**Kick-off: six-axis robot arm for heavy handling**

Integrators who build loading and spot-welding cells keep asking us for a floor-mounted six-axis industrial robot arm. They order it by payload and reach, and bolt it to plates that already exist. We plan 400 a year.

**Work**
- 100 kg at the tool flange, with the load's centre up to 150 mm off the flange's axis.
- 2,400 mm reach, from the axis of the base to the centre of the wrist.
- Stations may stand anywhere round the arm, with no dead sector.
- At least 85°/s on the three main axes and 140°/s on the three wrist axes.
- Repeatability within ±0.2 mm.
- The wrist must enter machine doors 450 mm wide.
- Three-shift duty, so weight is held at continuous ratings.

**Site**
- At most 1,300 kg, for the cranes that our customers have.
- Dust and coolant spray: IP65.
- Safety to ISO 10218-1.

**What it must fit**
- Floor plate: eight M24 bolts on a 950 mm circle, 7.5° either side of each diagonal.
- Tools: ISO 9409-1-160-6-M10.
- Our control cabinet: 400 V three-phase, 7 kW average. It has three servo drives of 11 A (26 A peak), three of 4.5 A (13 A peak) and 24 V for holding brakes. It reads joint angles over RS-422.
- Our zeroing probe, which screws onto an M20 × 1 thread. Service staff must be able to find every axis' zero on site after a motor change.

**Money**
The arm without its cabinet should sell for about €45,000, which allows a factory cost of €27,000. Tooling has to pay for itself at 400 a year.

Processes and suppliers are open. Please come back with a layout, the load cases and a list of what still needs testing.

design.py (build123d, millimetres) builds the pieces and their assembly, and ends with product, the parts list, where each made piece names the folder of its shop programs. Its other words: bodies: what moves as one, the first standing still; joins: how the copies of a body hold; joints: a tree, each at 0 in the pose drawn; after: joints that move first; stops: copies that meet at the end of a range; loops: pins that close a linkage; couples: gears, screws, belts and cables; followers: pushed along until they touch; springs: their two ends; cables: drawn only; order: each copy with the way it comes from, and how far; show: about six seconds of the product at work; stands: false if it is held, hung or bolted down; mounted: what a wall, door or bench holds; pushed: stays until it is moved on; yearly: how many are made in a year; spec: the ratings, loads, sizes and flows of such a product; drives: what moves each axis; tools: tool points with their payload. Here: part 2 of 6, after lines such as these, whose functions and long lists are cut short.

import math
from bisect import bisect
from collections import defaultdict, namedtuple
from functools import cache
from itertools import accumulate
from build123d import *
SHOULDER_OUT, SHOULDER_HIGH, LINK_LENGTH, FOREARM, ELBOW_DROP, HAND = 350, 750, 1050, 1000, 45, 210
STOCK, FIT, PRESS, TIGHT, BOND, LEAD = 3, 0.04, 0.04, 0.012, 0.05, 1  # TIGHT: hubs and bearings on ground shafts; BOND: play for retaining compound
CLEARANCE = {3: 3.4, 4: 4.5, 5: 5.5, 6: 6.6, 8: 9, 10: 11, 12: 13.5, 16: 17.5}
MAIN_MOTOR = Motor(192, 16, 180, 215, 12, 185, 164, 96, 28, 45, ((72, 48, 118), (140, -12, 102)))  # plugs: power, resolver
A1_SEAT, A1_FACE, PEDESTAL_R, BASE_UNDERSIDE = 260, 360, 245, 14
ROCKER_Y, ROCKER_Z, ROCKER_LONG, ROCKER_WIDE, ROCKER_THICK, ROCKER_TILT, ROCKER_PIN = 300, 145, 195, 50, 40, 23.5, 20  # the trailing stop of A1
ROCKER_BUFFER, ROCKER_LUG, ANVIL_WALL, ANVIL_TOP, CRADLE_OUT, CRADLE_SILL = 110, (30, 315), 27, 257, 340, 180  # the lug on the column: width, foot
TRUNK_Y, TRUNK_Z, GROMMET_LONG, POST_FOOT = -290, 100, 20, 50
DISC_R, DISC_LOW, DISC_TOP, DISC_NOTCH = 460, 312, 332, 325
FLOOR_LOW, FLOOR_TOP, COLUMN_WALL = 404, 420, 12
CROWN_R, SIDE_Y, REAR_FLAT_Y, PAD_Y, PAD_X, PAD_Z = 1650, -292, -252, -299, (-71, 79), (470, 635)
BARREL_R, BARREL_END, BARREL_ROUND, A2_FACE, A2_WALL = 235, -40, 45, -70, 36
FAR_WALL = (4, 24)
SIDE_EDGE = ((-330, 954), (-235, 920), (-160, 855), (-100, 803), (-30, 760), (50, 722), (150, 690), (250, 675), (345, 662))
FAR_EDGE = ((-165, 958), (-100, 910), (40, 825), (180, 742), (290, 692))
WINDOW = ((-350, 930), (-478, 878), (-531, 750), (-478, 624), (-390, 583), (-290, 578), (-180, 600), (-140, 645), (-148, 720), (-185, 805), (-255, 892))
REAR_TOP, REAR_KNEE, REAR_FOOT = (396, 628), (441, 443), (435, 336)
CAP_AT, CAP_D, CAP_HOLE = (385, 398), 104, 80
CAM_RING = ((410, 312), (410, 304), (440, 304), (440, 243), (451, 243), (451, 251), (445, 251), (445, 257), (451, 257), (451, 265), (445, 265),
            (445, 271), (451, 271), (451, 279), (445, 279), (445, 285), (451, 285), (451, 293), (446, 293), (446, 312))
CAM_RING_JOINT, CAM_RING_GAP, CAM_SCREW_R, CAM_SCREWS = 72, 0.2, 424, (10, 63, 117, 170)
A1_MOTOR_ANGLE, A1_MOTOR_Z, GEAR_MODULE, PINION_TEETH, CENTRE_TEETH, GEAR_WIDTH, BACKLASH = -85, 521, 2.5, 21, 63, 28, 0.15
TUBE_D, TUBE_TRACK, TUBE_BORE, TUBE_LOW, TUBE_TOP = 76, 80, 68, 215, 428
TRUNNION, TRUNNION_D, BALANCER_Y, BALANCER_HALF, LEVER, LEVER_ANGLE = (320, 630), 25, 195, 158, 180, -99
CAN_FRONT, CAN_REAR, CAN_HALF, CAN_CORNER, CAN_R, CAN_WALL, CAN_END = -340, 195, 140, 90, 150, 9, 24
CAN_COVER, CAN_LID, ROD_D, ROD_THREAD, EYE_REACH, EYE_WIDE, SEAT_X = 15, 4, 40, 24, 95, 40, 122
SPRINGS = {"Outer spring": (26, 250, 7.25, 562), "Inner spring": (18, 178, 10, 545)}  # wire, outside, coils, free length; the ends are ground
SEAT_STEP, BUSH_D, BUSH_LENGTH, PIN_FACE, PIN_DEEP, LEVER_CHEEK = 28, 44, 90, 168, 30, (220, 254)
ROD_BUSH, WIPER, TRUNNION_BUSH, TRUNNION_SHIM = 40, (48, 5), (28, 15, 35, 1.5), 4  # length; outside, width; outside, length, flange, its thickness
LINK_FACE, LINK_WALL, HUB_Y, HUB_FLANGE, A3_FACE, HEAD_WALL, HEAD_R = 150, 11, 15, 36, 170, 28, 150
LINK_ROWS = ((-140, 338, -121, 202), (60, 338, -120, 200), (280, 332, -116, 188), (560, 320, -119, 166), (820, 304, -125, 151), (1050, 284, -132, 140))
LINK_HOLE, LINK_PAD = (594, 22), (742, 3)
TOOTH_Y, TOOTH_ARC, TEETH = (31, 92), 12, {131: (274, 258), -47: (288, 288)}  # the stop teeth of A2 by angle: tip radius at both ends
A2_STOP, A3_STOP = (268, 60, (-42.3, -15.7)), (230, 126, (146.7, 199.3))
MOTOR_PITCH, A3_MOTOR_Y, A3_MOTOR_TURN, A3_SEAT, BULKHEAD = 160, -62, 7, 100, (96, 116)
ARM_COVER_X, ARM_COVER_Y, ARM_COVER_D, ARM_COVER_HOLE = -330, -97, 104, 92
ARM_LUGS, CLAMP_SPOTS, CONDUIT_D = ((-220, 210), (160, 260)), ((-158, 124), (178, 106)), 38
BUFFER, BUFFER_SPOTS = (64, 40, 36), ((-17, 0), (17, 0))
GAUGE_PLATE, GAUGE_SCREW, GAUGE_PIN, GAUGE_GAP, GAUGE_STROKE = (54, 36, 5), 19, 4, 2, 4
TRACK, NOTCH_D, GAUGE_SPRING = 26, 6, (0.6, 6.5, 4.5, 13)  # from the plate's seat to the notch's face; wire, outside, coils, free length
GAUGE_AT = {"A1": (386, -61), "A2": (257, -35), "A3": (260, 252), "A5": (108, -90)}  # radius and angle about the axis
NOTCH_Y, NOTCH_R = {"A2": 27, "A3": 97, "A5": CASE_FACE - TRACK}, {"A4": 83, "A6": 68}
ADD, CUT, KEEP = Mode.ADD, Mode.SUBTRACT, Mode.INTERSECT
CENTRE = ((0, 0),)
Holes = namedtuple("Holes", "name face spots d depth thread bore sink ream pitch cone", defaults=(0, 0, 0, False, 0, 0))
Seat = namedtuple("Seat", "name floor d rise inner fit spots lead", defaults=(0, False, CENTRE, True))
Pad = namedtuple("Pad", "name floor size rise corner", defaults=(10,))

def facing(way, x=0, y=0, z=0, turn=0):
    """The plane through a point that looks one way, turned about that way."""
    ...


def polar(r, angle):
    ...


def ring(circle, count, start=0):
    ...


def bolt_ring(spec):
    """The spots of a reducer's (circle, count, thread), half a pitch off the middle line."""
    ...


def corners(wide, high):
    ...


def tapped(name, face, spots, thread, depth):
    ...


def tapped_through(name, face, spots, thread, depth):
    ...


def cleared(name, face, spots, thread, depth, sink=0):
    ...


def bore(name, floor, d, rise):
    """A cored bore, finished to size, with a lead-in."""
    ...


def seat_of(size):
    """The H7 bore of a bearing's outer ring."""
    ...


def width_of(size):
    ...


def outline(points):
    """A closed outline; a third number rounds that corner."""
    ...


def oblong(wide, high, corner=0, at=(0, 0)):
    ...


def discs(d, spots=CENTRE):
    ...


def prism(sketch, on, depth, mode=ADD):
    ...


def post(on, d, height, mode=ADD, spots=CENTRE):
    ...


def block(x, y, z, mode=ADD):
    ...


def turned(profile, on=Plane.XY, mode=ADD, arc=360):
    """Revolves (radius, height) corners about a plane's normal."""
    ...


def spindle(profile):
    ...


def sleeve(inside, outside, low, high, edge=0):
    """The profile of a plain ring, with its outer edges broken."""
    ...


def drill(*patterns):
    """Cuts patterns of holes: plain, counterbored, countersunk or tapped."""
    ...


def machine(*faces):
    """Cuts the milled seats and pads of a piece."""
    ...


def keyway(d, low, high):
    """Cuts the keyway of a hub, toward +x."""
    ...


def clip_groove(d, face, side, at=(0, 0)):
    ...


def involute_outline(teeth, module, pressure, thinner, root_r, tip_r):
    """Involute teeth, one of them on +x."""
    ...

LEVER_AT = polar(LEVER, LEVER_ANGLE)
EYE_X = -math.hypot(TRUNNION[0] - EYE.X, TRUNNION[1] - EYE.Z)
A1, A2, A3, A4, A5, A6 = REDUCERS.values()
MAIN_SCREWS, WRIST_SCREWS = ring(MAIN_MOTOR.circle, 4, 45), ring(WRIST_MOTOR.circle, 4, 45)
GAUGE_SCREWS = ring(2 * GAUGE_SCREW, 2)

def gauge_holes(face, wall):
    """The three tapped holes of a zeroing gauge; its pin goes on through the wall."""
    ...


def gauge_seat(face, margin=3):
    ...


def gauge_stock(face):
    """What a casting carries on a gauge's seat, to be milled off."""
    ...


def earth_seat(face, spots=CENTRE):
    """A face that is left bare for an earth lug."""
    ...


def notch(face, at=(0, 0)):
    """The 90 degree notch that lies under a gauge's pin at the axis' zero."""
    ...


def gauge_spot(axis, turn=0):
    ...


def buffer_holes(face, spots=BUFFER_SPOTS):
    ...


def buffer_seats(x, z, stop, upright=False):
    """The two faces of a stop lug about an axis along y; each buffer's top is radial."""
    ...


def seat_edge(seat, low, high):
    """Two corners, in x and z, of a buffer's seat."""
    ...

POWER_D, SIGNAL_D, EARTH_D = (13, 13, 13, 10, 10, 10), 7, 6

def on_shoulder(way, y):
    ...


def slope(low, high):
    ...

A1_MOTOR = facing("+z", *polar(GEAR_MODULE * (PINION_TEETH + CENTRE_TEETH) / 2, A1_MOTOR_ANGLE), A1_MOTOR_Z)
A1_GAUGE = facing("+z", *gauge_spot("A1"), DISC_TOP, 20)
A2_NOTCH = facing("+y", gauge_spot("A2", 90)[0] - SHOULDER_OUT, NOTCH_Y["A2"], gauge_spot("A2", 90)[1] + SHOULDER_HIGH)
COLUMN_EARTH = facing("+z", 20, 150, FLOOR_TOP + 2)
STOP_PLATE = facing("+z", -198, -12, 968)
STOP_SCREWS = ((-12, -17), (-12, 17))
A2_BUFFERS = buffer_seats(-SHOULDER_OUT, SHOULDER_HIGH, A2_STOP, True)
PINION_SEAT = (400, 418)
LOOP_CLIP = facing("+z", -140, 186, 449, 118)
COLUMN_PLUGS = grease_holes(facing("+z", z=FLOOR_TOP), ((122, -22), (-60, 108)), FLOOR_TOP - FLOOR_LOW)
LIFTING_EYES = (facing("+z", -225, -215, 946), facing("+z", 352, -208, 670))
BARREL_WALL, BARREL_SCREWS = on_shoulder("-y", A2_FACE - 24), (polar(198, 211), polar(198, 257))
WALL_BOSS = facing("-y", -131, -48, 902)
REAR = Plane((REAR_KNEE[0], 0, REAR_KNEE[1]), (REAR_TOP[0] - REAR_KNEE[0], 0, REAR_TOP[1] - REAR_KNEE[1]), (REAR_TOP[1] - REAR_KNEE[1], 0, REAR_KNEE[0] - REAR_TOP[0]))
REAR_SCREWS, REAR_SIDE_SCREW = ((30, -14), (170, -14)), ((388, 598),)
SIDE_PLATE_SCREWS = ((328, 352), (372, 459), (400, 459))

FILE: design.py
CAM_SPOTS = tuple(polar(CAM_SCREW_R, CAM_RING_JOINT + half + angle) for half in (0, 180) for angle in CAM_SCREWS)
CAM_HELD = tuple((x, y) for x, y in CAM_SPOTS if -400 < x < DISC_NOTCH - 10)
BUSH_FACE = BALANCER_HALF - STOCK + TRUNNION_BUSH[3]
LUG_FACES = (BALANCER_Y - BUSH_FACE - TRUNNION_SHIM, BALANCER_Y + BUSH_FACE + TRUNNION_SHIM)  # as cast: shims bring the rod into line with its pin
LUG_THICK, TRUNNION_SCREWS, SHIM_PACK = 36, ring(42, 2), TRUNNION_SHIM - 0.1
FAR_LUG = facing("+y", TRUNNION[0], LUG_FACES[1] + LUG_THICK, TRUNNION[1])
FAR_EYE = facing("+z", TRUNNION[0], LUG_FACES[1] + LUG_THICK / 2, TRUNNION[1] + 62)

COLUMN_UNDER = (
    Seat("reducer face", facing("-z", z=A1_FACE), A1.output - 2, STOCK + 1, 272),
    bore("reducer register", facing("-z", z=A1_FACE), A1.output, 6),
    Seat("register rim", facing("-z", z=A1_FACE - 6), 400, STOCK + 1, A1.output - 4 * STOCK),
    Seat("tube shoulder", facing("-z", z=FLOOR_LOW - 2), 100, STOCK + 1),
    bore("tube bore", facing("-z", z=TUBE_TOP + 1), TUBE_D, TUBE_TOP + 3 - FLOOR_LOW),
    bore("pinion bearing seat", facing("-z", *tuple(A1_MOTOR.origin)[:2], PINION_SEAT[1] + 5), seat_of("6009"), PINION_SEAT[1] + 5 - PINION_SEAT[0])._replace(lead=False),
)
COLUMN_TOP = (
    Pad("A1 motor face", A1_MOTOR, (198, 198), STOCK + 1, 32),
    Seat("A1 motor spigot", A1_MOTOR.offset(-5), MAIN_MOTOR.spigot, 6, fit=True, lead=False),
    gauge_seat(A1_GAUGE), earth_seat(COLUMN_EARTH),
)
COLUMN_INNER = (
    Seat("A2 reducer face", on_shoulder("+y", A2_FACE), A2.output - 2, STOCK + 1, 244),
    bore("A2 reducer register", on_shoulder("+y", A2_FACE), A2.output, 4),
    Seat("register rim", on_shoulder("+y", A2_FACE + 4), 364, STOCK + 1, A2.output - 4 * STOCK),
    Seat("notch pad", A2_NOTCH, 34, STOCK + 1),
)
A2_RING = cleared("A2 reducer", on_shoulder("-y", A2_FACE - A2_WALL), bolt_ring(A2.output_ring), 16, A2_WALL, 17)
CAM_HOLES = cleared("cam ring", facing("+z", z=DISC_TOP), CAM_HELD, 6, DISC_TOP - DISC_LOW, 7)
COLUMN_HOLES = (
    tapped("A1 reducer", facing("-z", z=A1_FACE), bolt_ring(A1.output_ring), 12, 29),
    tapped_through("A1 motor", A1_MOTOR, MAIN_SCREWS, 12, 25),
    A2_RING, CAM_HOLES,
    tapped_through("fork pockets", facing("-y", y=PAD_Y), tuple((x, z) for x in PAD_X for z in PAD_Z), 20, 30),
    tapped_through("rear pad", facing("-y", y=REAR_FLAT_Y), ((341, 584),), 20, 20),
    tapped_through("hose clamps", facing("-y", y=REAR_FLAT_Y), ((328, 535), (328, 492)), 8, 20),
    tapped_through("covers", facing("-y", y=REAR_FLAT_Y), REAR_SIDE_SCREW + SIDE_PLATE_SCREWS[1:], 6, 20),
    tapped("side plate", facing("-y", y=REAR_FLAT_Y), SIDE_PLATE_SCREWS[:1], 6, 16),
    tapped("rear cover", REAR, REAR_SCREWS, 6, 14),
    tapped_through("stop plate", STOP_PLATE, STOP_SCREWS, 8, 18),
    tapped_through("lifting eye", LIFTING_EYES[0], CENTRE, 16, 35),
    tapped_through("lifting eye", LIFTING_EYES[1], CENTRE, 16, 29),
    tapped("lifting eye", FAR_EYE, CENTRE, 16, 28),
    tapped_through("far fork pocket", FAR_LUG, tuple((x, z) for x in (-30, 35) for z in (90, 140)), 20, LUG_THICK - 11),
    Holes("near trunnion", facing("+y", TRUNNION[0], LUG_FACES[0], TRUNNION[1]), CENTRE, TRUNNION_D, LUG_THICK + 1, ream=True),
    Holes("far trunnion", FAR_LUG, CENTRE, TRUNNION_D, LUG_THICK + 1, ream=True),
    tapped_through("far trunnion pin", FAR_LUG, TRUNNION_SCREWS, 6, LUG_THICK + 1),
    tapped_through("near trunnion pin", facing("+y", TRUNNION[0], LUG_FACES[0], TRUNNION[1]), TRUNNION_SCREWS, 6, LUG_THICK + 1),
    tapped("barrel wall", BARREL_WALL, BARREL_SCREWS, 8, 15),
    Holes("drain", BARREL_WALL, (polar(197, 287),), 20, 26),
    tapped("wall boss", WALL_BOSS, CENTRE, 10, 16),
    tapped("conduit clamp", LOOP_CLIP, CENTRE, 8, 14), COLUMN_PLUGS,
    *(buffer_holes(seat) for seat in A2_BUFFERS), *gauge_holes(A1_GAUGE, 21),
    notch(A2_NOTCH), tapped("earth lug", COLUMN_EARTH, CENTRE, 8, 15),
)


def crown(inset=0, mode=KEEP):
    """The side wall is a stretch of one large upright cylinder."""
    post(facing("+z", 0, SIDE_Y + CROWN_R, 300, 90), 2 * (CROWN_R - inset), 800, mode)


def shoulder_barrel(wall=0):
    """The barrel round the A2 motor; with a wall, the room inside it."""
    with BuildPart() as barrel:
        post(on_shoulder("-y", A2_FACE - 24 if wall else BARREL_END), 2 * (BARREL_R - wall), 300)
        crown(wall)
        fillet(barrel.faces().sort_by(Axis.Y)[0].edges(), BARREL_ROUND - wall)
    return barrel.part


def column_neck(wall=0):
    """The neck that leans forward from the skirt to the barrel."""
    rear, inner = -SHOULDER_OUT + BARREL_R - 4 - wall, BARREL_END - 1 - wall * 3.5
    levels = ((FLOOR_TOP if wall else 350, -352 if wall else -335, -262, 125), (430, -362, -258, 120), (600, -524, -209, 52), (700, -540, -195, 52))
    with BuildPart() as neck:
        loft([Plane.XY.offset(z) * outline([(x + 1.4 * wall, inner), (x + 1.4 * wall, y + wall + 4, r - wall), (rear, SIDE_Y + wall + 7), (rear, inner)])
              for z, x, y, r in levels], ruled=True)
    return neck.part


def side_wall():
    with BuildPart() as wall:
        with BuildSketch(Plane.XZ.offset(190)):
            with BuildLine():
                Spline(*SIDE_EDGE)
                Polyline(SIDE_EDGE[-1], (345, 400), (-262, 400), (-400, 560), SIDE_EDGE[0])
            make_face()
        extrude(amount=120)
        crown()
        crown(COLUMN_WALL + 4, CUT)
    return wall.part


def far_wall():
    with BuildPart() as wall:
        with BuildSketch(Plane.XZ.offset(-FAR_WALL[1])):
            with BuildLine():
                Spline(*FAR_EDGE)
                Polyline(FAR_EDGE[-1], (330, 680), (330, 410), (-345, 410), (-345, 560), (-240, 900), FAR_EDGE[0])
            make_face()
        extrude(amount=FAR_WALL[1] - FAR_WALL[0])
        # a collar round the rear of the A2 reducer ties it to the barrel, and carries the stop plate
        turned([(BARREL_R - 8, -70), (246, -70, 8), (260, -44, 20), (260, FAR_WALL[1]), (BARREL_R - 8, FAR_WALL[1])], facing("+y", -SHOULDER_OUT, 0, SHOULDER_HIGH, -52), arc=132)
        prism(outline([(-232, 930), (-226, STOP_PLATE.origin.Z), (-172, STOP_PLATE.origin.Z), (-130, 900), (-200, 880)]), facing("-y", y=FAR_WALL[1]), 60)
        block((-135, -119), (BARREL_END - 10, FAR_WALL[0] + 2), (410, 640))
        post(WALL_BOSS, 24, WALL_BOSS.origin.Y - FAR_WALL[0] - 2)
        # the lug between the two buffers of A2
        low, high = A2_BUFFERS
        prism(outline([*seat_edge(low, -34, 22), *seat_edge(high, -22, 34)]), facing("-y", y=TOOTH_Y[1] + 3), TOOTH_Y[1] + 3 - FAR_WALL[0])
        prism(oblong(28, 14, 4), A2_NOTCH.offset(STOCK), -8)  # the pad for the notch of A2
        post(on_shoulder("+y", BARREL_END), A2.flange + 8, 150, CUT)
        prism(oblong(170, 130, 30, (-25, FLOOR_TOP + 55)), facing("-y", y=40), 60, CUT)  # cable way
    return wall.part


def rear_housing(wall=0):
    """The arched box across the rear of the pocket, which the rear cover closes."""
    def arch(top):
        if wall:
            return outline([(220 + wall, FLOOR_TOP), (220 + wall, top - wall, 64), (352, top - wall, 20), (384, 618), (470, 618), (470, 320), (372, 320), (372, FLOOR_TOP)])
        return outline([(220, 410), (220, top, 80), (368, top, 30), REAR_TOP, (*REAR_KNEE, 30), REAR_FOOT, (300, REAR_FOOT[1]), (300, 410)])
    with BuildPart() as housing:
        loft([facing("-y", y=REAR_FLAT_Y + 1.2 * wall) * arch(662), facing("-y", y=FAR_WALL[0] if wall else FAR_WALL[1]) * arch(694)], ruled=True)
    return housing.part


def balancer_cradle():
    near, far = LUG_FACES
    with BuildPart() as cradle:
        prism(outline([(FAR_WALL[1] - 2, DISC_LOW), (250, DISC_LOW, 60), (far + LUG_THICK, 372, 30), (far + LUG_THICK, 470), (far, 470), (far - 30, 400, 50), (near + 40, 400, 40), (FAR_WALL[1] - 2, 450)]), facing("+x", 255), 140)
        prism(outline([(near + 30, 300), (250, 300), (far + 16, 360), (far + 16, 400), (far - 30, 384), (near + 30, 384)]), facing("+x", 271), 108, CUT)
        prism(outline([(255, 440), (395, 440), (TRUNNION[0] + 38, TRUNNION[1] + 45, 28), (TRUNNION[0] - 38, TRUNNION[1] + 45, 28)]), facing("-y", y=far + LUG_THICK), LUG_THICK - 12)
        for y in (near - LUG_THICK, far):
            post(facing("+y", TRUNNION[0], y, TRUNNION[1]), 64, LUG_THICK)
        post(FAR_EYE, LUG_THICK - 2, -50)
    return cradle.part


@cache
def column_casting():
    with BuildPart() as column:
        add([shoulder_barrel(), column_neck(), side_wall(), far_wall(), rear_housing()])
        add(balancer_cradle())
        turned([(0, 300), (361, 300), (345, FLOOR_LOW, 14), (0, FLOOR_LOW)], mode=CUT)
        # disc, skirt and floor
        turned([(0, FLOOR_LOW), (343, FLOOR_LOW, 14), (359, DISC_LOW), (DISC_R, DISC_LOW, 3), (DISC_R, DISC_TOP, 5), (376, DISC_TOP, 8), (358, FLOOR_TOP, 14), (0, FLOOR_TOP)])
        turned([(366, DISC_TOP - 2), (383, DISC_TOP - 2), (368, 408, 4), (350, 408)], facing("+z", turn=-91), arc=16)
        turned([(366, DISC_TOP - 2), (390, DISC_TOP - 2), (374, 408, 4), (350, 408)], facing("+z", turn=-72), arc=4)
        turned([(340, 330), (362, 330), (350, 410), (330, 410)], facing("+z", turn=-70), arc=18)
        prism(oblong(70, 56, 10), A1_GAUGE, 70, CUT)
        gauge_stock(A1_GAUGE)
        block((DISC_NOTCH, 500), (-400, FAR_WALL[0]), (300, REAR_FOOT[1]), CUT)
        add(rear_housing(COLUMN_WALL), mode=CUT)
        post(facing("+y", TRUNNION[0], LUG_FACES[0] - LUG_THICK, TRUNNION[1]), 64, 10)
        # the lug that meets the trailing stop, and the bosses for the conduit's clamp and the earth lug
        prism(outline([(ROCKER_Y - 26, ROCKER_LUG[1]), (362, ROCKER_LUG[1]), (350, FLOOR_LOW + 2), (ROCKER_Y - 40, FLOOR_LOW + 2)]), facing("-y", y=ROCKER_LUG[0] / 2), ROCKER_LUG[0])
        post(LOOP_CLIP, 26, FLOOR_TOP - 2 - LOOP_CLIP.origin.Z)
        post(COLUMN_EARTH.offset(STOCK), 24, -8)
        # ring for the A1 reducer, round the gear chamber, and the A1 motor's pedestal
        turned([(140, A1_FACE - STOCK), (A1.output / 2 - STOCK, A1_FACE - STOCK), (A1.output / 2 - STOCK, A1_FACE - 6 - STOCK), (195, A1_FACE - 6 - STOCK), (195, 372), (178, 385), (178, FLOOR_LOW + 2), (140, FLOOR_LOW + 2)])
        post(facing("+z", z=FLOOR_LOW - 2 - STOCK), 98, TUBE_TOP - FLOOR_LOW + 2 + STOCK)
        turned([(0, -103), (50, -103), (50, -40, 12), (70, -23), (0, -23)], A1_MOTOR)
        prism(oblong(196, 196, 33), A1_MOTOR.offset(-24), 24 + STOCK)
        low, high = (z - A1_MOTOR_Z for z in PINION_SEAT)
        post(A1_MOTOR.offset(low), 92, 6)
        core = seat_of("6009") / 2 - STOCK
        turned([(0, 10), (40, 10), (40, high + 2.5), (core, high - STOCK), (core, low), (40, low), (40, low - 50), (0, low - 50)], A1_MOTOR, CUT)
        post(facing("+z", z=390), TUBE_D - 2 * STOCK, 45, CUT)
        # the room in the barrel, its window and the wall for the A2 reducer
        add(shoulder_barrel(COLUMN_WALL + 2), mode=CUT)
        add(column_neck(COLUMN_WALL), mode=CUT)
        with BuildSketch(Plane.XZ.offset(170)):
            with BuildLine():
                Spline(*WINDOW, periodic=True)
            make_face()
        extrude(amount=150, mode=CUT)
        post(BARREL_WALL, 22, -20, spots=BARREL_SCREWS)
        prism(oblong(100, 60, 25, (-165, FLOOR_TOP + 34)), facing("+x", -150), 50, CUT)  # cable way
        turned([(0, -A2_WALL), (168, -A2_WALL), (174, -10), (0, -10)], on_shoulder("+y", A2_FACE))
        turned([(0, -60), (130, -60), (130, STOCK), (A2.output / 2 - STOCK, STOCK), (A2.output / 2 - STOCK, 4 + STOCK), (180, 4 + STOCK), (180, 0), (214, 0, 6), (214, 40), (0, 40)], on_shoulder("+y", A2_FACE), CUT)
        # pads for the fork pockets, the flat for the covers, and bosses for lifting eyes
        for x in PAD_X:
            prism(outline([(x - 33, 412), (x + 33, 412), (x + 28, 662, 27), (x - 28, 662, 27)]), facing("-y", y=SIDE_Y + 12), SIDE_Y + 12 - PAD_Y)
        prism(outline([(283, 424), (288, 650, 90), (400, 655), (400, DISC_TOP + 4), (315, DISC_TOP + 4), (315, 424)]), facing("-y", y=REAR_FLAT_Y), 40, CUT)
        prism(outline([(-REAR_FLAT_Y - 4, 1), (1 - REAR_FLAT_Y, 1), (1 - REAR_FLAT_Y, -4)]), Plane(REAR.from_local_coords((30, 0, 0)), REAR.y_dir, REAR.x_dir), 170, CUT)  # room for the cover's bend
        post(facing("-y", CAP_AT[0], REAR_FLAT_Y + 22, CAP_AT[1]), CAP_HOLE + 6, 30, CUT)
        post(LIFTING_EYES[0], 50, -34)
        post(LIFTING_EYES[0], 46, 30, CUT)
        post(LIFTING_EYES[1], 42, -28)
        post(facing("+z", -352, -120, 972), 90, 15)
    return column.part

def make_rotating_column():
    with BuildPart() as column:
        add(column_casting())
        machine(*COLUMN_UNDER, *COLUMN_TOP, *COLUMN_INNER)
        drill(*COLUMN_HOLES)
    return column.part


CAM_TAPS = tapped_through("disc", facing("+z", z=DISC_LOW), tuple(polar(CAM_SCREW_R, angle) for angle in CAM_SCREWS), 6, 9)


def make_cam_ring():
    """Half of the slotted ring that takes the range cams of A1."""
    with BuildPart() as half:
        turned(CAM_RING, facing("+z", turn=CAM_RING_GAP), arc=180 - 2 * CAM_RING_GAP)
        drill(CAM_TAPS)
    return half.part


REAR_SHEET, REAR_WIDE, REAR_FLANGE = 1.5, (-FAR_WALL[1], -REAR_FLAT_Y), 26
REAR_HIGH, REAR_LOW = math.dist(REAR_KNEE, REAR_TOP), math.dist(REAR_KNEE, REAR_FOOT)
REAR_BEND = slope(REAR_KNEE, REAR_TOP) - slope(REAR_FOOT, REAR_KNEE)
REAR_FLANGE_FROM = 36
REAR_FLANGE_HOLE = REAR.to_local_coords(Vector(REAR_SIDE_SCREW[0][0], REAR_FLAT_Y, REAR_SIDE_SCREW[0][1]))


def make_rear_cover():
    t, (y0, y1) = REAR_SHEET, REAR_WIDE
    foot, normal = polar(-REAR_LOW, REAR_BEND), polar(t, REAR_BEND + 90)
    with BuildPart() as cover:
        prism(outline([(REAR_HIGH, 0), (0, 0, t), foot, (foot[0] + normal[0], foot[1] + normal[1]), (-t * math.tan(math.radians(REAR_BEND / 2)), t, 2 * t), (REAR_HIGH, t)]),
              facing("-y", y=y1 - t), y1 - t - y0)
        prism(outline([(y1 - 2 * t, 0), (y1 + 0.2, 0, t), (y1 + 0.2, -REAR_FLANGE), (y1 + 0.2 + t, -REAR_FLANGE), (y1 + 0.2 + t, t, 2 * t), (y1 - 2 * t, t)]),
              facing("+x", REAR_FLANGE_FROM), REAR_HIGH - REAR_FLANGE_FROM)
        drill(cleared("panel", facing("+z", z=t), REAR_SCREWS, 6, t), cleared("flange", facing("+y", REAR_FLANGE_HOLE.X, y1 + 0.2 + t, REAR_FLANGE_HOLE.Z), CENTRE, 6, t))
    return cover.part


def side_plate_outline():
    with BuildSketch() as plate:
        add(outline([(318, 338, 6), (425, 338, 14), (441, 400, 30), (438, 445, 20), (420, 469, 10), (318, 469, 10)]))
        add(discs(CAP_HOLE, (CAP_AT,)), mode=CUT)
        add(discs(CLEARANCE[6], SIDE_PLATE_SCREWS), mode=CUT)
    return plate.sketch


def make_side_plate():
    with BuildPart() as plate:
        extrude(side_plate_outline(), REAR_SHEET, dir=(0, 0, 1))
    return plate.part


def make_cable_port():
    """Split cable entry for tool supply lines, with three blind ports."""
    r = CAP_HOLE / 2
    with BuildPart() as port:
        turned([(0, 12), (CAP_D / 2 - 8, 12), (CAP_D / 2 - 8, 14), (CAP_D / 2, 14, 3), (CAP_D / 2, 0), (r - 0.1, 0), (r - 0.1, -REAR_SHEET - 0.1), (r + 0.5, -REAR_SHEET - 0.3), (r - 2, -10), (r - 4, -10), (r - 4, 4), (0, 4)])
        post(Plane.XY.offset(12), 14, -4, CUT, ((-22, -6), (0, -6), (22, -6)))
        block((-CAP_D / 2, CAP_D / 2), (-6.4, -5.6), (10.5, 14), CUT)  # the seam between its halves
    return port.part


STOP_SHEET, STOP_WIDE, STOP_FRONT, STOP_KNEE, STOP_TAIL, STOP_BEND = 6, 72, -30, 34, 84, 36


def make_stop_plate():
    """Guards the gap behind the A2 reducer."""
    t = STOP_SHEET
    tail, normal = polar(STOP_TAIL, -STOP_BEND), polar(t, 90 - STOP_BEND)
    with BuildPart() as plate:
        prism(outline([(STOP_FRONT, 0), (STOP_KNEE, 0, 2 * t), (STOP_KNEE + tail[0], tail[1]), (STOP_KNEE + tail[0] + normal[0], tail[1] + normal[1]),
                       (STOP_KNEE + t * math.tan(math.radians(STOP_BEND / 2)), t, 3 * t), (STOP_FRONT, t)]), facing("-y", y=STOP_WIDE / 2), STOP_WIDE)
        drill(cleared("plate", facing("+z", z=t), STOP_SCREWS, 8, t))
    return plate.part


def gauge_outline():
    with BuildSketch() as plate:
        add(oblong(*GAUGE_PLATE[:2], 3))
        Circle(6.5, mode=CUT)
        add(discs(CLEARANCE[6], GAUGE_SCREWS), mode=CUT)
    return plate.sketch


def make_gauge_plate():
    with BuildPart() as plate:
        extrude(gauge_outline(), GAUGE_PLATE[2], dir=(0, 0, 1))
    return plate.part


# The cartridge stands on its plate. The probe takes the cap's place on the M20 x 1 thread
CARTRIDGE_END, CARTRIDGE_BRIM, CARTRIDGE_TOP, CHAMBER, E_CLIP = -12, 4, 15, (8, 1), (3.2, 7, 0.6)  # the chamber's bore and floor; DIN 6799: groove, outside, thickness
CARTRIDGE = [(0, CARTRIDGE_END), (4.8, CARTRIDGE_END), (6, CARTRIDGE_END + 1.2), (6, 0), (12, 0), (12, CARTRIDGE_BRIM), (10, CARTRIDGE_BRIM), (10, CARTRIDGE_TOP - 0.7), (9.3, CARTRIDGE_TOP), (0, CARTRIDGE_TOP)]
CARTRIDGE_RELIEFS, CARTRIDGE_FLATS = ((9.4, -3, 0), (18.4, CARTRIDGE_BRIM, CARTRIDGE_BRIM + 2)), 21
PIN_GUIDE = Holes("guide", facing("-z", z=CARTRIDGE_END), CENTRE, GAUGE_PIN, CHAMBER[1] - CARTRIDGE_END + 1, ream=True)
PIN_TIP, PIN_CLIPS = GAUGE_GAP - TRACK - GAUGE_PLATE[2], (CARTRIDGE_END - E_CLIP[2], CARTRIDGE_TOP - 4)
PIN_PROFILE = [(0, PIN_TIP), (1, PIN_TIP), ((GAUGE_PIN - FIT) / 2, PIN_TIP + 1 - FIT / 2), ((GAUGE_PIN - FIT) / 2, CARTRIDGE_TOP - 1.3), (1.7, CARTRIDGE_TOP - 1), (0, CARTRIDGE_TOP - 1)]
PIN_GROOVES = ((PIN_CLIPS[0], CARTRIDGE_END + 0.05), (PIN_CLIPS[1] - 0.05, PIN_CLIPS[1] + E_CLIP[2]))
PIN_RING, PIN_RING_GROOVE = (2.2, 1), (2.4, -3.4, -2)  # the O-ring that seals the pin in its guide, squeezed by a fifth
GAUGE_SPRING_FITTED = PIN_CLIPS[1] - CHAMBER[1]


def make_gauge_cartridge():
    with BuildPart() as cartridge:
        turned(CARTRIDGE)
        for d, low, high in CARTRIDGE_RELIEFS:
            turned(sleeve(d, 22, low, high), mode=CUT)
        prism(oblong(30, CARTRIDGE_FLATS), Plane.XY.offset(CARTRIDGE_END), CARTRIDGE_TOP - CARTRIDGE_END, KEEP)
        post(Plane.XY.offset(CHAMBER[1]), CHAMBER[0], CARTRIDGE_TOP, CUT)
        drill(PIN_GUIDE)
    return cartridge.part


def make_gauge_pin():
    """Its spring holds it clear of the next link until the probe presses it down."""
    with BuildPart() as pin:
        turned(PIN_PROFILE)
        for span in PIN_GROOVES:
            turned(sleeve(E_CLIP[0], GAUGE_PIN + 1, *span), mode=CUT)
        turned(sleeve(PIN_RING_GROOVE[0], GAUGE_PIN + 1, *PIN_RING_GROOVE[1:]), mode=CUT)
    return pin.part


def make_gauge_spring():
    wire, outside, _, _ = GAUGE_SPRING
    return spindle(sleeve(outside - 2 * wire, outside, 0, GAUGE_SPRING_FITTED))


def make_gauge_cap():
    top = CARTRIDGE_TOP + 2.5
    with BuildPart() as cap:
        turned([(10, CARTRIDGE_BRIM), (11.5, CARTRIDGE_BRIM), (11.5, top, 2), (0, top), (0, CARTRIDGE_TOP + 0.6), (10, CARTRIDGE_TOP + 0.6)])
        block((-12, 12), (-1, 1), (top - 1, top), CUT)
    return cap.part


def make_e_clip():
    """DIN 6799, 3.2."""
    groove, outside, thick = E_CLIP
    with BuildPart() as clip:
        turned(sleeve(groove, outside, 0, thick))
        block((0, outside), (-1.35, 1.35), (0, thick), CUT)
    return clip.part


SLEEVE_HIGH, SLEEVE_BRIM = 8, 5
BUFFER_SLEEVE = [(4.5, 0), (8, 0), (8, SLEEVE_BRIM), (10, SLEEVE_BRIM), (10, SLEEVE_HIGH), (4.5, SLEEVE_HIGH)]


def make_buffer(size=BUFFER, spots=BUFFER_SPOTS):
    """It is struck on its top, and squeezed against the casting behind it. On A1 to A3 it gives 20 before the screws' heads are met, and then bears 90 kN and has taken 630 J;
    a drive's peak torque squeezes it 15 at most. The controller brakes each axis before it, and a buffer that was struck at speed is changed."""
    long, wide, high = size
    with BuildPart() as buffer:
        loft([oblong(long, wide, 6), Plane.XY.offset(high) * oblong(long - 1.5, wide - 1.5, 5.25)])
        drill(Holes("sleeves", facing("+z", z=high), spots, 15.6, high, 0, 20, high - SLEEVE_BRIM))
    return buffer.part


def make_buffer_sleeve():
    """The screw clamps through it, and its brim holds the rubber down."""
    return spindle(BUFFER_SLEEVE)


def make_screw_plug(d, long, collar=0):
    """Closes a tapped hole; it lies flush, or has a flat collar."""
    with BuildPart() as plug:
        turned(sleeve(0, d, -long, 0, 0.6))
        if collar:
            turned([(0, -1), (d / 2, -1), (d / 2, 0), (collar / 2, 0), (collar / 2, 1.5), (collar / 2 - 1, 2.5), (0, 2.5)])
        hex_socket(d / 2, 2.5 * bool(collar), 0.6 * long)
    return plug.part


# ---------------------------------------------------------------- A1 gearing
def spur_outline(teeth):
    pitch_r = GEAR_MODULE * teeth / 2
    return involute_outline(teeth, GEAR_MODULE, 20, BACKLASH / 2, pitch_r - 1.25 * GEAR_MODULE, pitch_r + GEAR_MODULE)


GEAR_Z, GEAR_PILOT, TUBE_SEAL = A1_FACE + 8, 100, 10
CENTRE_TIP, PINION_TIP = GEAR_MODULE * (CENTRE_TEETH + 2), GEAR_MODULE * (PINION_TEETH + 2)
CENTRE_PROFILE = [(GEAR_PILOT / 2 + 0.5, 0), (CENTRE_TIP / 2, 0), (CENTRE_TIP / 2, GEAR_WIDTH), (GEAR_PILOT / 2 + 0.5, GEAR_WIDTH), (GEAR_PILOT / 2, GEAR_WIDTH - 0.5), (GEAR_PILOT / 2, 0.5)]
CENTRE_HOLES = cleared("input sleeve", facing("+z", z=GEAR_WIDTH), ring(126, 6), 8, GEAR_WIDTH, 9)


def make_centre_gear():
    with BuildPart() as gear:
        extrude(spur_outline(CENTRE_TEETH), GEAR_WIDTH, dir=(0, 0, 1))
        turned(CENTRE_PROFILE, mode=KEEP)
        drill(CENTRE_HOLES)
    return gear.part


# The pinion is measured from the motor's flange; the motor's shaft ends on the floor of its bore.
# A sealed 6009 just above the teeth takes the mesh's force, and closes the gear chamber; it floats in the column.
PINION_END, PINION_WIDE, SHAFT_END = GEAR_Z - 2 - A1_MOTOR_Z, GEAR_WIDTH + 4, -MAIN_MOTOR.shaft_length
PINION_TOP, SUPPORT_RING = PINION_END + PINION_WIDE, (45, 54, 3)
PINION_BEARING = PINION_TOP + SUPPORT_RING[2]
PINION_CLIP = (45, PINION_BEARING + width_of("6009"), 1)
PINION_PROFILE = [(9, PINION_END), (PINION_TIP / 2, PINION_END), (PINION_TIP / 2, PINION_TOP), ((45 + TIGHT) / 2, PINION_TOP), ((45 + TIGHT) / 2, PINION_CLIP[1] + 6), (22, PINION_CLIP[1] + 8), (22, -7), (21, -6),
                  (14.5, -6), (14, -6.5), (14, SHAFT_END), (5.5, SHAFT_END), (5.5, PINION_END + 14), (9, PINION_END + 14)]


def make_a1_pinion():
    with BuildPart() as pinion:
        prism(spur_outline(PINION_TEETH), Plane.XY.offset(PINION_END), PINION_WIDE)
        post(Plane.XY.offset(PINION_TOP), 70, -PINION_END)
        turned(PINION_PROFILE, mode=KEEP)
        keyway(MAIN_MOTOR.shaft, SHAFT_END + 3, 0)
        clip_groove(*PINION_CLIP)
    return pinion.part


# A lip seal in the centre gear runs on the tube, and closes the gear chamber.
TUBE_PROFILE = [(TUBE_BORE / 2 + 2, TUBE_LOW), (TUBE_TRACK / 2 - 1.5, TUBE_LOW), (TUBE_TRACK / 2, TUBE_LOW + 4), (TUBE_TRACK / 2, FLOOR_LOW - 2), (TUBE_D / 2 - BOND, FLOOR_LOW - 2), (TUBE_D / 2 - BOND, TUBE_TOP - 1.5),
                (TUBE_D / 2 - 0.5, TUBE_TOP), (TUBE_BORE / 2 + 2, TUBE_TOP), (TUBE_BORE / 2, TUBE_TOP - 2), (TUBE_BORE / 2, TUBE_LOW + 2)]


def make_cable_tube():
    return spindle(TUBE_PROFILE)


# Eight cables run in the middle of the trunk, and those of A1 and A2 (power, resolver) beside them
TRUNK_CORE, OUTER_STRANDS = 35, {("A1", 0): polar(25, -58), ("A1", 1): polar(25, -24), ("A2", 0): polar(25, -132), ("A2", 1): polar(25, -98)}
GROMMET = [(0, 3), (TUBE_BORE / 2 + 3, 3), (TUBE_BORE / 2 + 3.2, 0), (TUBE_BORE / 2 + 0.5, 0), (TUBE_BORE / 2 + 0.3, -GROMMET_LONG), (0, -GROMMET_LONG)]


def make_harness_grommet():
    """Grips the trunk at each end of its twisting length. The plugs go through its middle, and four cables from there into their slits."""
    with BuildPart() as grommet:
        turned(GROMMET)
        post(Plane.XY.offset(3), TRUNK_CORE, -GROMMET_LONG - 3, CUT)
        for (_, k), spot in OUTER_STRANDS.items():
            post(Plane.XY.offset(3), SIGNAL_D if k else POWER_D[0], -GROMMET_LONG - 3, CUT, (spot,))
            prism(oblong(10, 3, at=(20, 0)), facing("+z", z=3, turn=slope((0, 0), spot)), -GROMMET_LONG - 3, CUT)
    return grommet.part


def make_tube_liner():
    """Keeps the twisting cables off the tube's lower mouth."""
    r = TUBE_BORE / 2
    return spindle([(r - 1.5, 16), (r + 0.03, 15), (r + 0.03, 0), (r + 4, 0), (r + 4, -4, 1), (r - 1.5, -4, 3.5)])


# ================================================================ link arm
def on_elbow(way, y):
    return facing(way, LINK_LENGTH, y, 0)


HARNESS_WINDOW, HARNESS_INLET = facing("+y", 862, 306, -10), facing("+y", y=276)
WINDOW_SCREWS, WINDOW_BOSS, WINDOW_SHEET, GLAND_HOLE = ((0, -92), (0, 92)), (24, 52), 3, 46
LEVER_FACE = facing("+y", LEVER_AT[0], PIN_FACE, LEVER_AT[1])
LEVER_BOSS_R, LEVER_BOSS_LONG = 39, 89
A3_BUFFERS, A3_LUG_Y = buffer_seats(LINK_LENGTH, 0, A3_STOP), 105
A2_GAUGE = facing("+y", gauge_spot("A2")[0], NOTCH_Y["A2"] + TRACK, gauge_spot("A2")[1], -GAUGE_AT["A2"][1])
A2_GAUGE_SEAT = gauge_seat(A2_GAUGE, 0.5)
A3_NOTCH = facing("-y", LINK_LENGTH + gauge_spot("A3", -90)[0], NOTCH_Y["A3"], gauge_spot("A3", -90)[1])
LINK_EARTH = facing("+y", -72, LINK_FACE + LINK_WALL + 12, -56, 52)
LINK_INNER = (
    Seat("A2 reducer face", facing("-y", y=HUB_Y), A2.flange + 4, STOCK + 1, A2.body - 4 * STOCK),
    bore("A2 reducer bore", facing("-y", y=HUB_Y + 16), A2.body, 16),
    Seat("A3 reducer face", on_elbow("-y", A3_FACE), A3.output + 20, STOCK + 1, 128),
    bore("A3 reducer bore", on_elbow("-y", A3_FACE + 10), 140, 10),
    Seat("notch pad", A3_NOTCH, 30, STOCK + 1),
)
LINK_OUTER = (
    Seat("screw seat", on_elbow("+y", A3_FACE + HEAD_WALL), 228, STOCK + 1, 166),
    Seat("cheek bore", LEVER_FACE, 46, LEVER_CHEEK[1] - PIN_FACE, 0, True),
    earth_seat(LINK_EARTH),
    Seat("lever bore", LEVER_FACE.offset(-PIN_DEEP - 1), 35, PIN_DEEP + 2, fit=True, lead=False),
)
A3_RING = cleared("A3 reducer", on_elbow("+y", A3_FACE + HEAD_WALL), bolt_ring(A3.output_ring), 12, HEAD_WALL)
LINK_HOLES = (
    tapped("A2 reducer", facing("-y", y=HUB_Y), bolt_ring(A2.case_ring), 12, 26), A3_RING,
    tapped("lever pin", LEVER_FACE.offset(-PIN_DEEP - 1), CENTRE, 16, 28),
    *(tapped("conduit plate", face, WINDOW_SCREWS, 8, 16) for face in (HARNESS_WINDOW, HARNESS_INLET)),
    *(buffer_holes(seat) for seat in A3_BUFFERS), *gauge_holes(A2_GAUGE, A2_GAUGE.origin.Y - TOOTH_Y[0] + 1),
    notch(A3_NOTCH), tapped("earth lug", LINK_EARTH, CENTRE, 8, 15),
)


def link_beam(wall=0):
    """The beam, flat toward the arm and bevelled on its outer side; with a wall, the room inside it."""
    with BuildPart() as beam:
        loft([facing("+x", x) * outline([(LINK_FACE + wall, low + wall, 20 - wall), (y - 30 - 0.4 * wall, low + wall, 36 - wall), (y - wall, low + 40 + 0.4 * wall, 36 - wall),
                                        (y - wall, high - 76 - 0.4 * wall, 50 - wall), (y - 66 - 0.4 * wall, high - 6 - wall, 50 - wall), (LINK_FACE + wall, high - wall, 20 - wall)])
              for x, y, low, high in LINK_ROWS])
        if wall:
            post(on_elbow("+y", LINK_FACE), A3.flange + 16 + 2 * wall, A3_FACE + 4 + wall - LINK_FACE, CUT)
            post(on_elbow("+y", LINK_FACE), 2 * HEAD_R - 20, 200, CUT)
    return beam.part


def stop_lug():
    """Backs both buffers of A3: a wall behind each, and a rib between them that carries the notch."""
    first, second = A3_BUFFERS
    half, top = BUFFER[0] / 2 + 2, facing("-y", y=LINK_FACE + 4)
    with BuildPart() as lug:
        for seat in A3_BUFFERS:
            prism(outline([*seat_edge(seat, -half, half), *seat_edge(seat.offset(-24), half, -half)]), top, top.origin.Y - A3_LUG_Y)
        prism(outline([*seat_edge(first.offset(-12), 14, half), *seat_edge(second.offset(-12), half, 14)]), top, top.origin.Y - A3_LUG_Y)
        post(A3_NOTCH.offset(STOCK), 24, NOTCH_Y["A3"] - STOCK - top.origin.Y)
    return lug.part


@cache
def link_casting():
    r = A2.body / 2
    with BuildPart() as link:
        add(link_beam())
        # both ends are cut on the slant, and lie open for the harness
        prism(outline([(-112, LINK_FACE + 2), (-150, LINK_FACE + 2), (-150, 350), (75, 350), (10, 268, 200)]), facing("+z", z=-200), 450, CUT)
        prism(outline([(-150, 100), (-150, 220), (-20, 220), (-20, 172), (-85, 172, 40), (-140, 100)]), facing("-y", y=400), 260, CUT)
        prism(outline([(-10, -150), (-150, -150), (-150, -88)]), facing("-y", y=400), 400 - LINK_FACE - 1, CUT)
        prism(outline([(800, 320), (1060, 320), (1060, 250), (930, 258, 300)]), facing("+z", z=-200), 400, CUT)
        # the outer cheek of the balancer's lever
        prism(outline([(430, -106), (430, -116), (230, -136, 500), (110, -196, 120), (LEVER_AT[0] - 50, -226, 46), (LEVER_AT[0] - 22, -106)]), facing("-y", y=LEVER_CHEEK[1]), LEVER_CHEEK[1] - LEVER_CHEEK[0])
        # hub for A2, with its stop teeth, and head for A3
        turned([(0, HUB_Y - STOCK), (A2.flange / 2, HUB_Y - STOCK), (A2.flange / 2, HUB_Y + HUB_FLANGE, 6), (214, HUB_Y + HUB_FLANGE, 10), (207, LINK_FACE + 6, 24), (0, LINK_FACE + 6)], facing("+y"))
        for angle, (foot, top) in TEETH.items():
            turned([(200, TOOTH_Y[0]), (foot, TOOTH_Y[0]), (foot - 2, HUB_Y + HUB_FLANGE), (top - 2, TOOTH_Y[1]), (200, TOOTH_Y[1])], facing("+y", turn=-angle - TOOTH_ARC / 2), arc=TOOTH_ARC)
        prism(oblong(82, 56, 6, (-13, 6)), A2_GAUGE, TOOTH_Y[0] - A2_GAUGE.origin.Y)
        gauge_stock(A2_GAUGE)
        turned([(0, A3_FACE - STOCK), (HEAD_R, A3_FACE - STOCK), (HEAD_R - 4, 262, 10), (0, 262)], on_elbow("+y", 0))
        add(link_beam(LINK_WALL), mode=CUT)
        turned([(0, 0), (r - STOCK, 0), (r - STOCK, HUB_Y + 12), (r + 4, HUB_Y + 16), (r + 8, 90), (r + 3, LINK_FACE - 8, 16), (0, LINK_FACE - 8)], facing("+y"), CUT)
        post(facing("+y", y=LINK_FACE - 20), 130, 40, CUT)
        turned([(0, 140), (A3.flange / 2 + 8, 140), (A3.flange / 2 + 8, A3_FACE + 4, 6), (A3.output / 2 + 8, A3_FACE + 4), (A3.output / 2 + 6, A3_FACE - STOCK), (70 - STOCK, A3_FACE - STOCK),
                (70 - STOCK, A3_FACE + 11), (0, A3_FACE + 11)], on_elbow("+y", 0), CUT)
        turned([(0, A3_FACE + 23), (78, A3_FACE + 23), (84, A3_FACE + HEAD_WALL + STOCK), (113, A3_FACE + HEAD_WALL + STOCK), (115, A3_FACE + HEAD_WALL - 1), (126, A3_FACE + HEAD_WALL - 1, 6), (132, 300), (0, 300)], on_elbow("+y", 0), CUT)
        prism(oblong(96, 150, 40), HARNESS_WINDOW.offset(-66), 100, CUT)
        post(HARNESS_WINDOW, WINDOW_BOSS[0], -WINDOW_BOSS[1], spots=WINDOW_SCREWS)
        post(HARNESS_INLET, WINDOW_BOSS[0], LINK_FACE + 5 - HARNESS_INLET.origin.Y, spots=WINDOW_SCREWS)
        post(LINK_EARTH.offset(STOCK), 22, -20)
        add(stop_lug())
        turned([(0, STOCK), (21, STOCK), (22, -3), (LEVER_BOSS_R, -4, 4), (LEVER_BOSS_R, -LEVER_BOSS_LONG), (0, -LEVER_BOSS_LONG)], LEVER_FACE)  # the lever's inner boss
        post(facing("-y", LINK_PAD[0], LINK_FACE + 4, LINK_PAD[1]), 76, 9)
        post(facing("-y", LINK_HOLE[0], LINK_FACE + 20, LINK_HOLE[1]), 40, 30, CUT)
    return link.part


def make_link_arm():
    with BuildPart() as link:
        add(link_casting())
        machine(*LINK_INNER, *LINK_OUTER, A2_GAUGE_SEAT)
        drill(*LINK_HOLES)
    return link.part


def conduit_plate_outline():
    with BuildSketch() as plate:
        add(oblong(70, 2 * WINDOW_SCREWS[1][1] + 28, 14))
        add([discs(GLAND_HOLE), discs(CLEARANCE[8], WINDOW_SCREWS)], mode=CUT)
    return plate.sketch


def make_conduit_plate():
    """Bridges each opening through which the harness enters or leaves the link, and holds the conduit's end."""
    with BuildPart() as plate:
        extrude(conduit_plate_outline(), WINDOW_SHEET, dir=(0, 0, 1))
    return plate.part


def make_conduit_gland():
    r, hole, t = CONDUIT_D / 2 + 0.3, GLAND_HOLE / 2, WINDOW_SHEET
    return spindle([(r + 1.5, -t - 4), (hole - 1, -t - 4), (hole + 0.4, -t - 0.3), (hole - 0.1, -t - 0.1), (hole - 0.1, 0), (hole + 4, 0), (hole + 4, 3), (hole + 1, 3), (hole + 1, 16, 1), (r + 1, 16), (r, 14), (r, 0)])


# ================================================================ balancer (x along it, origin between the trunnions)
CAN_SCREWS, LID_RING = corners(2 * CAN_HALF - 2, 2 * CAN_CORNER), ring(234, 4, 45)
CAN_NOSE, SPRING_FLOOR = CAN_FRONT - 25, CAN_FRONT + CAN_END
CAN_FRONT_SEATS = (Seat("nose", facing("-x", CAN_NOSE), 96, STOCK + 1), bore("bush bore", facing("-x", CAN_NOSE + BUSH_LENGTH + 1), BUSH_D, BUSH_LENGTH + 1)._replace(lead=False),
                   Seat("wiper seat", facing("-x", CAN_NOSE + WIPER[1]), WIPER[0], WIPER[1], BUSH_D - 4, True))
CAN_REAR_SEATS = (Pad("cover face", facing("+x", CAN_REAR), (340, 330), STOCK + 1),)
CAN_SIDE_SEATS = {way: (Seat("trunnion face", facing(way, y=side * (BALANCER_HALF - STOCK)), 76, STOCK + 1),
                        Seat("bush bore", facing(way, y=side * (BALANCER_HALF - STOCK - TRUNNION_BUSH[1] - 2)), TRUNNION_BUSH[0], TRUNNION_BUSH[1] + 2, 0, True)) for way, side in (("-y", -1), ("+y", 1))}
CAN_VENT = facing("+z", z=CAN_R + 9)
CAN_HOLES = (tapped("end cover", facing("+x", CAN_REAR), CAN_SCREWS, 12, 26), tapped_through("breather", CAN_VENT, CENTRE, 10, 19))
SPIGOTS = [outside / 2 - wire - 1 for wire, outside, _, _ in SPRINGS.values()]  # they centre the end coils


def can_outline(grow=0, bead=0):
    """Flat sides and an arched top and bottom, with a bead along each corner."""
    y, z, top = CAN_HALF + grow, CAN_CORNER + 0.4 * grow, CAN_R + grow
    with BuildSketch() as can:
        with BuildLine():
            for side in (1, -1):
                ThreePointArc((y, side * z), (0, side * top), (-y, side * z))
                Line((side * y, z), (side * y, -z))
        make_face()
        if bead:
            add(discs(bead, CAN_SCREWS))
    return can.sketch


@cache
def balancer_casting():
    mouth = can_outline(4 - CAN_WALL)
    with BuildPart() as can:
        prism(can_outline(0, 14), facing("+x", CAN_FRONT), CAN_REAR - CAN_FRONT)
        prism(can_outline(8, 28), facing("+x", -32), 64)
        prism(can_outline(5, 32), facing("+x", CAN_REAR - 14), 14 + STOCK)
        post(facing("+x", CAN_REAR - 42), 26, 30, spots=CAN_SCREWS)
        for way, side in (("-y", -1), ("+y", 1)):
            post(facing(way, y=side * CAN_HALF), 62, BALANCER_HALF - CAN_HALF)
        prism(can_outline(-CAN_WALL), facing("+x", SPRING_FLOOR), 600, CUT)
        with BuildSketch(facing("+x", CAN_REAR - 9)):  # between the screws the rim is cored to the wall's thickness
            add(mouth)
            Rectangle(2 * CAN_HALF - 60, 2 * CAN_R, mode=KEEP)
        extrude(amount=9 + STOCK, mode=CUT)
        turned([(SPIGOTS[0] - 6, SPRING_FLOOR - 1), (SPIGOTS[0], SPRING_FLOOR - 1), (SPIGOTS[0] - 1, SPRING_FLOOR + 14), (SPIGOTS[0] - 5, SPRING_FLOOR + 14)], facing("+x"))
        turned([(BUSH_D / 2 - STOCK, CAN_NOSE - STOCK), (42, CAN_NOSE - STOCK), (50, CAN_FRONT + 2), (69, CAN_FRONT + 2), (69, SPRING_FLOOR + 8), (40, SPRING_FLOOR + 14), (37, CAN_NOSE + BUSH_LENGTH),
                (BUSH_D / 2 - STOCK, CAN_NOSE + BUSH_LENGTH)], facing("+x"))
        post(facing("+x", CAN_NOSE), BUSH_D - 2 * STOCK, 100, CUT)
        post(facing("+z", z=CAN_R), 26, 9)
    return can.part


def make_balancer_housing():
    with BuildPart() as can:
        add(balancer_casting())
        machine(*CAN_FRONT_SEATS, *CAN_REAR_SEATS, *CAN_SIDE_SEATS["-y"], *CAN_SIDE_SEATS["+y"])
        drill(*CAN_HOLES)
    return can.part


# The balancer is closed in a press. Four long M10 in the lid's holes then jack the spring seat forward, against 10 kN, until the eye meets its pin;
# they hold the springs in the same way before the pin is drawn.
COVER_TAPS = tapped_through("lid and jack screws", facing("+z", z=CAN_COVER), LID_RING, 10, CAN_COVER + 1)


def end_cover_outline():
    with BuildSketch() as cover:
        add(can_outline(5, 32))
        Circle(90, mode=CUT)
        add(discs(CLEARANCE[12], CAN_SCREWS), mode=CUT)
    return cover.sketch


def make_balancer_cover():
    with BuildPart() as cover:
        extrude(end_cover_outline(), CAN_COVER, dir=(0, 0, 1))
        drill(COVER_TAPS)
    return cover.part


def balancer_lid_outline():
    with BuildSketch() as lid:
        Circle(CAN_HALF - 3)
        add(discs(CLEARANCE[10], LID_RING), mode=CUT)
    return lid.sketch


def make_balancer_lid():
    with BuildPart() as lid:
        extrude(balancer_lid_outline(), CAN_LID, dir=(0, 0, 1))
    return lid.part


# What lies inside the balancer, and its pins
SPRING_FITTED = {"Outer spring": SEAT_X - SPRING_FLOOR, "Inner spring": SEAT_X - SEAT_STEP - SPRING_FLOOR}
SEAT_NOSE, SEAT_HUB = SEAT_STEP + 26, 40
ROD_LENGTH = round(SEAT_X - SEAT_NOSE - EYE_X - EYE_REACH, 1)
ROD_CHROME = 0.02
ROD_GROUND = ROD_D - FIT - 2 * ROD_CHROME  # over its chrome the rod is 40 f7, as its ISO 3547 bushes ask
ROD_PROFILE = [(0, -36), (10, -36), (12, -34), (12, -6), (10, -6), (10, 0), (ROD_D / 2 - 1, 0), (ROD_GROUND / 2, 2), (ROD_GROUND / 2, ROD_LENGTH - 2), (ROD_D / 2 - 1, ROD_LENGTH), (12, ROD_LENGTH),
               (12, ROD_LENGTH + 64), (10, ROD_LENGTH + 66), (0, ROD_LENGTH + 66)]
SEAT_PROFILE = [(12.1, -SEAT_NOSE), (SPIGOTS[1] - 2, -SEAT_NOSE), (SPIGOTS[1], 2 - SEAT_NOSE), (SPIGOTS[1], -SEAT_STEP), (SPIGOTS[0] - 2, -SEAT_STEP), (SPIGOTS[0], 2 - SEAT_STEP), (SPIGOTS[0], 0),
                (124, 0), (125, 1), (125, 14), (86, 14), (72, SEAT_HUB - SEAT_NOSE), (12.1, SEAT_HUB - SEAT_NOSE)]
PIN_R, PIN_FLANGE, PIN_END = (TRUNNION_D - FIT / 2) / 2, 5, -TRUNNION_SHIM - TRUNNION_BUSH[3] - TRUNNION_BUSH[1] - 0.5

TRUNNION_PIN = [(0, PIN_END), (PIN_R - 1, PIN_END), (PIN_R, PIN_END + 1.5), (PIN_R, LUG_THICK), (28, LUG_THICK), (28, LUG_THICK + PIN_FLANGE - 1), (27, LUG_THICK + PIN_FLANGE), (0, LUG_THICK + PIN_FLANGE)]
PIN_HOLES = (tapped("puller", facing("+z", z=LUG_THICK + PIN_FLANGE), CENTRE, 10, 16), cleared("lug", facing("+z", z=LUG_THICK + PIN_FLANGE), TRUNNION_SCREWS, 6, PIN_FLANGE))
EYE_BEARING = width_of("22207") / 2
EYE_LOW, EYE_HIGH = (BALANCER_Y - PIN_FACE + side * EYE_BEARING for side in (-1, 1))
PIN_HEAD = LEVER_CHEEK[1] - PIN_FACE
LEVER_PIN = [(8.75, -PIN_DEEP), (16.5, -PIN_DEEP), (17.5 - FIT / 4, 1 - PIN_DEEP), (17.5 - FIT / 4, EYE_HIGH), (22, EYE_HIGH), (23 - FIT / 2, EYE_HIGH + 3), (23 - FIT / 2, PIN_HEAD - 1), (22, PIN_HEAD),
             (13, PIN_HEAD), (13, PIN_HEAD - 17), (8.75, PIN_HEAD - 17)]
PIN_SPACER = sleeve(35.2, 45.8, 0, EYE_LOW, 0.5)
EYE_SEATS = (Seat("clearance", facing("+z", z=-EYE_WIDE / 2 - 0.5), 64, EYE_WIDE + 1), Seat("bearing seat", facing("+z", z=-EYE_BEARING), seat_of("22207"), EYE_WIDE / 2 + EYE_BEARING, 60, True))
EYE_CLIP = (seat_of("22207"), EYE_BEARING, 1)
EYE_TAP = tapped("rod", facing("+x", EYE_REACH), CENTRE, ROD_THREAD, 41)


def make_spring(name):
    wire, outside, _, _ = SPRINGS[name]
    return spindle(sleeve(outside - 2 * wire, outside, 0, SPRING_FITTED[name]))


def make_balancer_rod():
    return spindle(ROD_PROFILE)


def make_spring_seat():
    return spindle(SEAT_PROFILE)


def make_rod_bush():
    """ISO 3547 wrapped bush with a PTFE lining, which runs dry."""
    return spindle(sleeve(ROD_D + 0.06, BUSH_D + PRESS, 0, ROD_BUSH, 0.6))


def make_rod_wiper():
    """Its lip is drawn free, 0.4 under the rod's radius."""
    r, R, wide = ROD_D / 2, WIPER[0] / 2, WIPER[1]
    return spindle([(R, 0), (R, wide), (r + 1, wide), (r + 1, 0), (r - 0.4, -2), (r + 0.6, -3), (r + 2.5, 0)])


def make_trunnion_bush():
    """ISO 3547 flanged bush with a PTFE lining, which runs dry."""
    outside, long, flange, thick = TRUNNION_BUSH
    r, R = TRUNNION_D / 2 + 0.02, (outside + PRESS) / 2
    return spindle([(r + 1, thick), (flange / 2, thick), (flange / 2, 0), (R, 0), (R, 0.6 - long), (R - 0.4, -long), (r, -long), (r, thick - 1)])


def make_breather():
    """Its membrane lets the can breathe and keeps water out."""
    with BuildPart() as breather:
        turned([(0, -8), (4.4, -8), (5, -7.4), (5, 0), (9, 0), (9, 6, 2), (0, 6)])
        hex_socket(5, 6, 3)
    return breather.part


def make_trunnion_pin():
    """It slides into its lug by hand, and two screws hold its flange."""
    with BuildPart() as pin:
        turned(TRUNNION_PIN)
        drill(*PIN_HOLES)
    return pin.part


def make_lever_pin():
    return spindle(LEVER_PIN)


def make_pin_spacer():
    return spindle(PIN_SPACER)


def eye_outline():
    with BuildSketch() as eye:
        Circle(48)
        add(oblong(EYE_REACH, 44, at=(EYE_REACH / 2, 0)))
        fillet(eye.vertices().group_by(Axis.X)[-2], 20)
    return eye.sketch


def make_rod_eye():
    with BuildPart() as eye:
        prism(eye_outline(), Plane.XY.offset(-EYE_WIDE / 2), EYE_WIDE)
        machine(*EYE_SEATS)
        clip_groove(*EYE_CLIP)
        drill(EYE_TAP)
    return eye.part


# ================================================================ arm housing
A3_MOTOR = facing("-y", 0, A3_MOTOR_Y, ELBOW_DROP, A3_MOTOR_TURN)
A3_CASE = facing("+y", 0, A3_SEAT, ELBOW_DROP)
MOTOR_Z = {"A4": MOTOR_PITCH, "A6": 0, "A5": -MOTOR_PITCH}
MOTOR_SPOTS = tuple((0, z) for z in MOTOR_Z.values())
REAR_TAPS = tuple((x, y + z) for z in MOTOR_Z.values() for x, y in WRIST_SCREWS)
A3_GAUGE, GAUGE_WEB = facing("-y", gauge_spot("A3")[0], NOTCH_Y["A3"] - TRACK, ELBOW_DROP + gauge_spot("A3")[1]), 20
A3_GAUGE_SEAT = gauge_seat(A3_GAUGE, 0.5)
BOSS_Y, PLUG_Y, CLAMP_Y = -76, -84, -84
PLUG_CORE = (14, 24)  # the plugs' holes are cored so wide and deep, which leaves their bosses as thick as the wall
A3_PAD, A3_PAD_BACK = (226, 226, 26), A3_MOTOR.offset(-22)
HAND_HOLE_BOSS, HAND_HOLE_BACK = ARM_COVER_D + 12, facing("-y", ARM_COVER_X, ARM_COVER_Y + 23)
# The stop block of A3 stands between the link's two buffers, under a degree beyond each end of the range
STOP_FACE, STOP_THICK, STOP_R, STOP_FLANKS = facing("-y", 0, A3_SEAT, ELBOW_DROP), 40, (200, 262), (140, 171)
STOP_SPOTS, STOP_PAD = tuple(polar(A3_STOP[0], angle) for angle in (146, 155.5, 165)), polar(A3_STOP[0], 155.5)
STOP_DOWELS = Holes("stop block dowels", A3_CASE, tuple(polar(A3_STOP[0] - 16, -angle) for angle in (151, 160)), 12, 21, ream=True)  # they take the blow
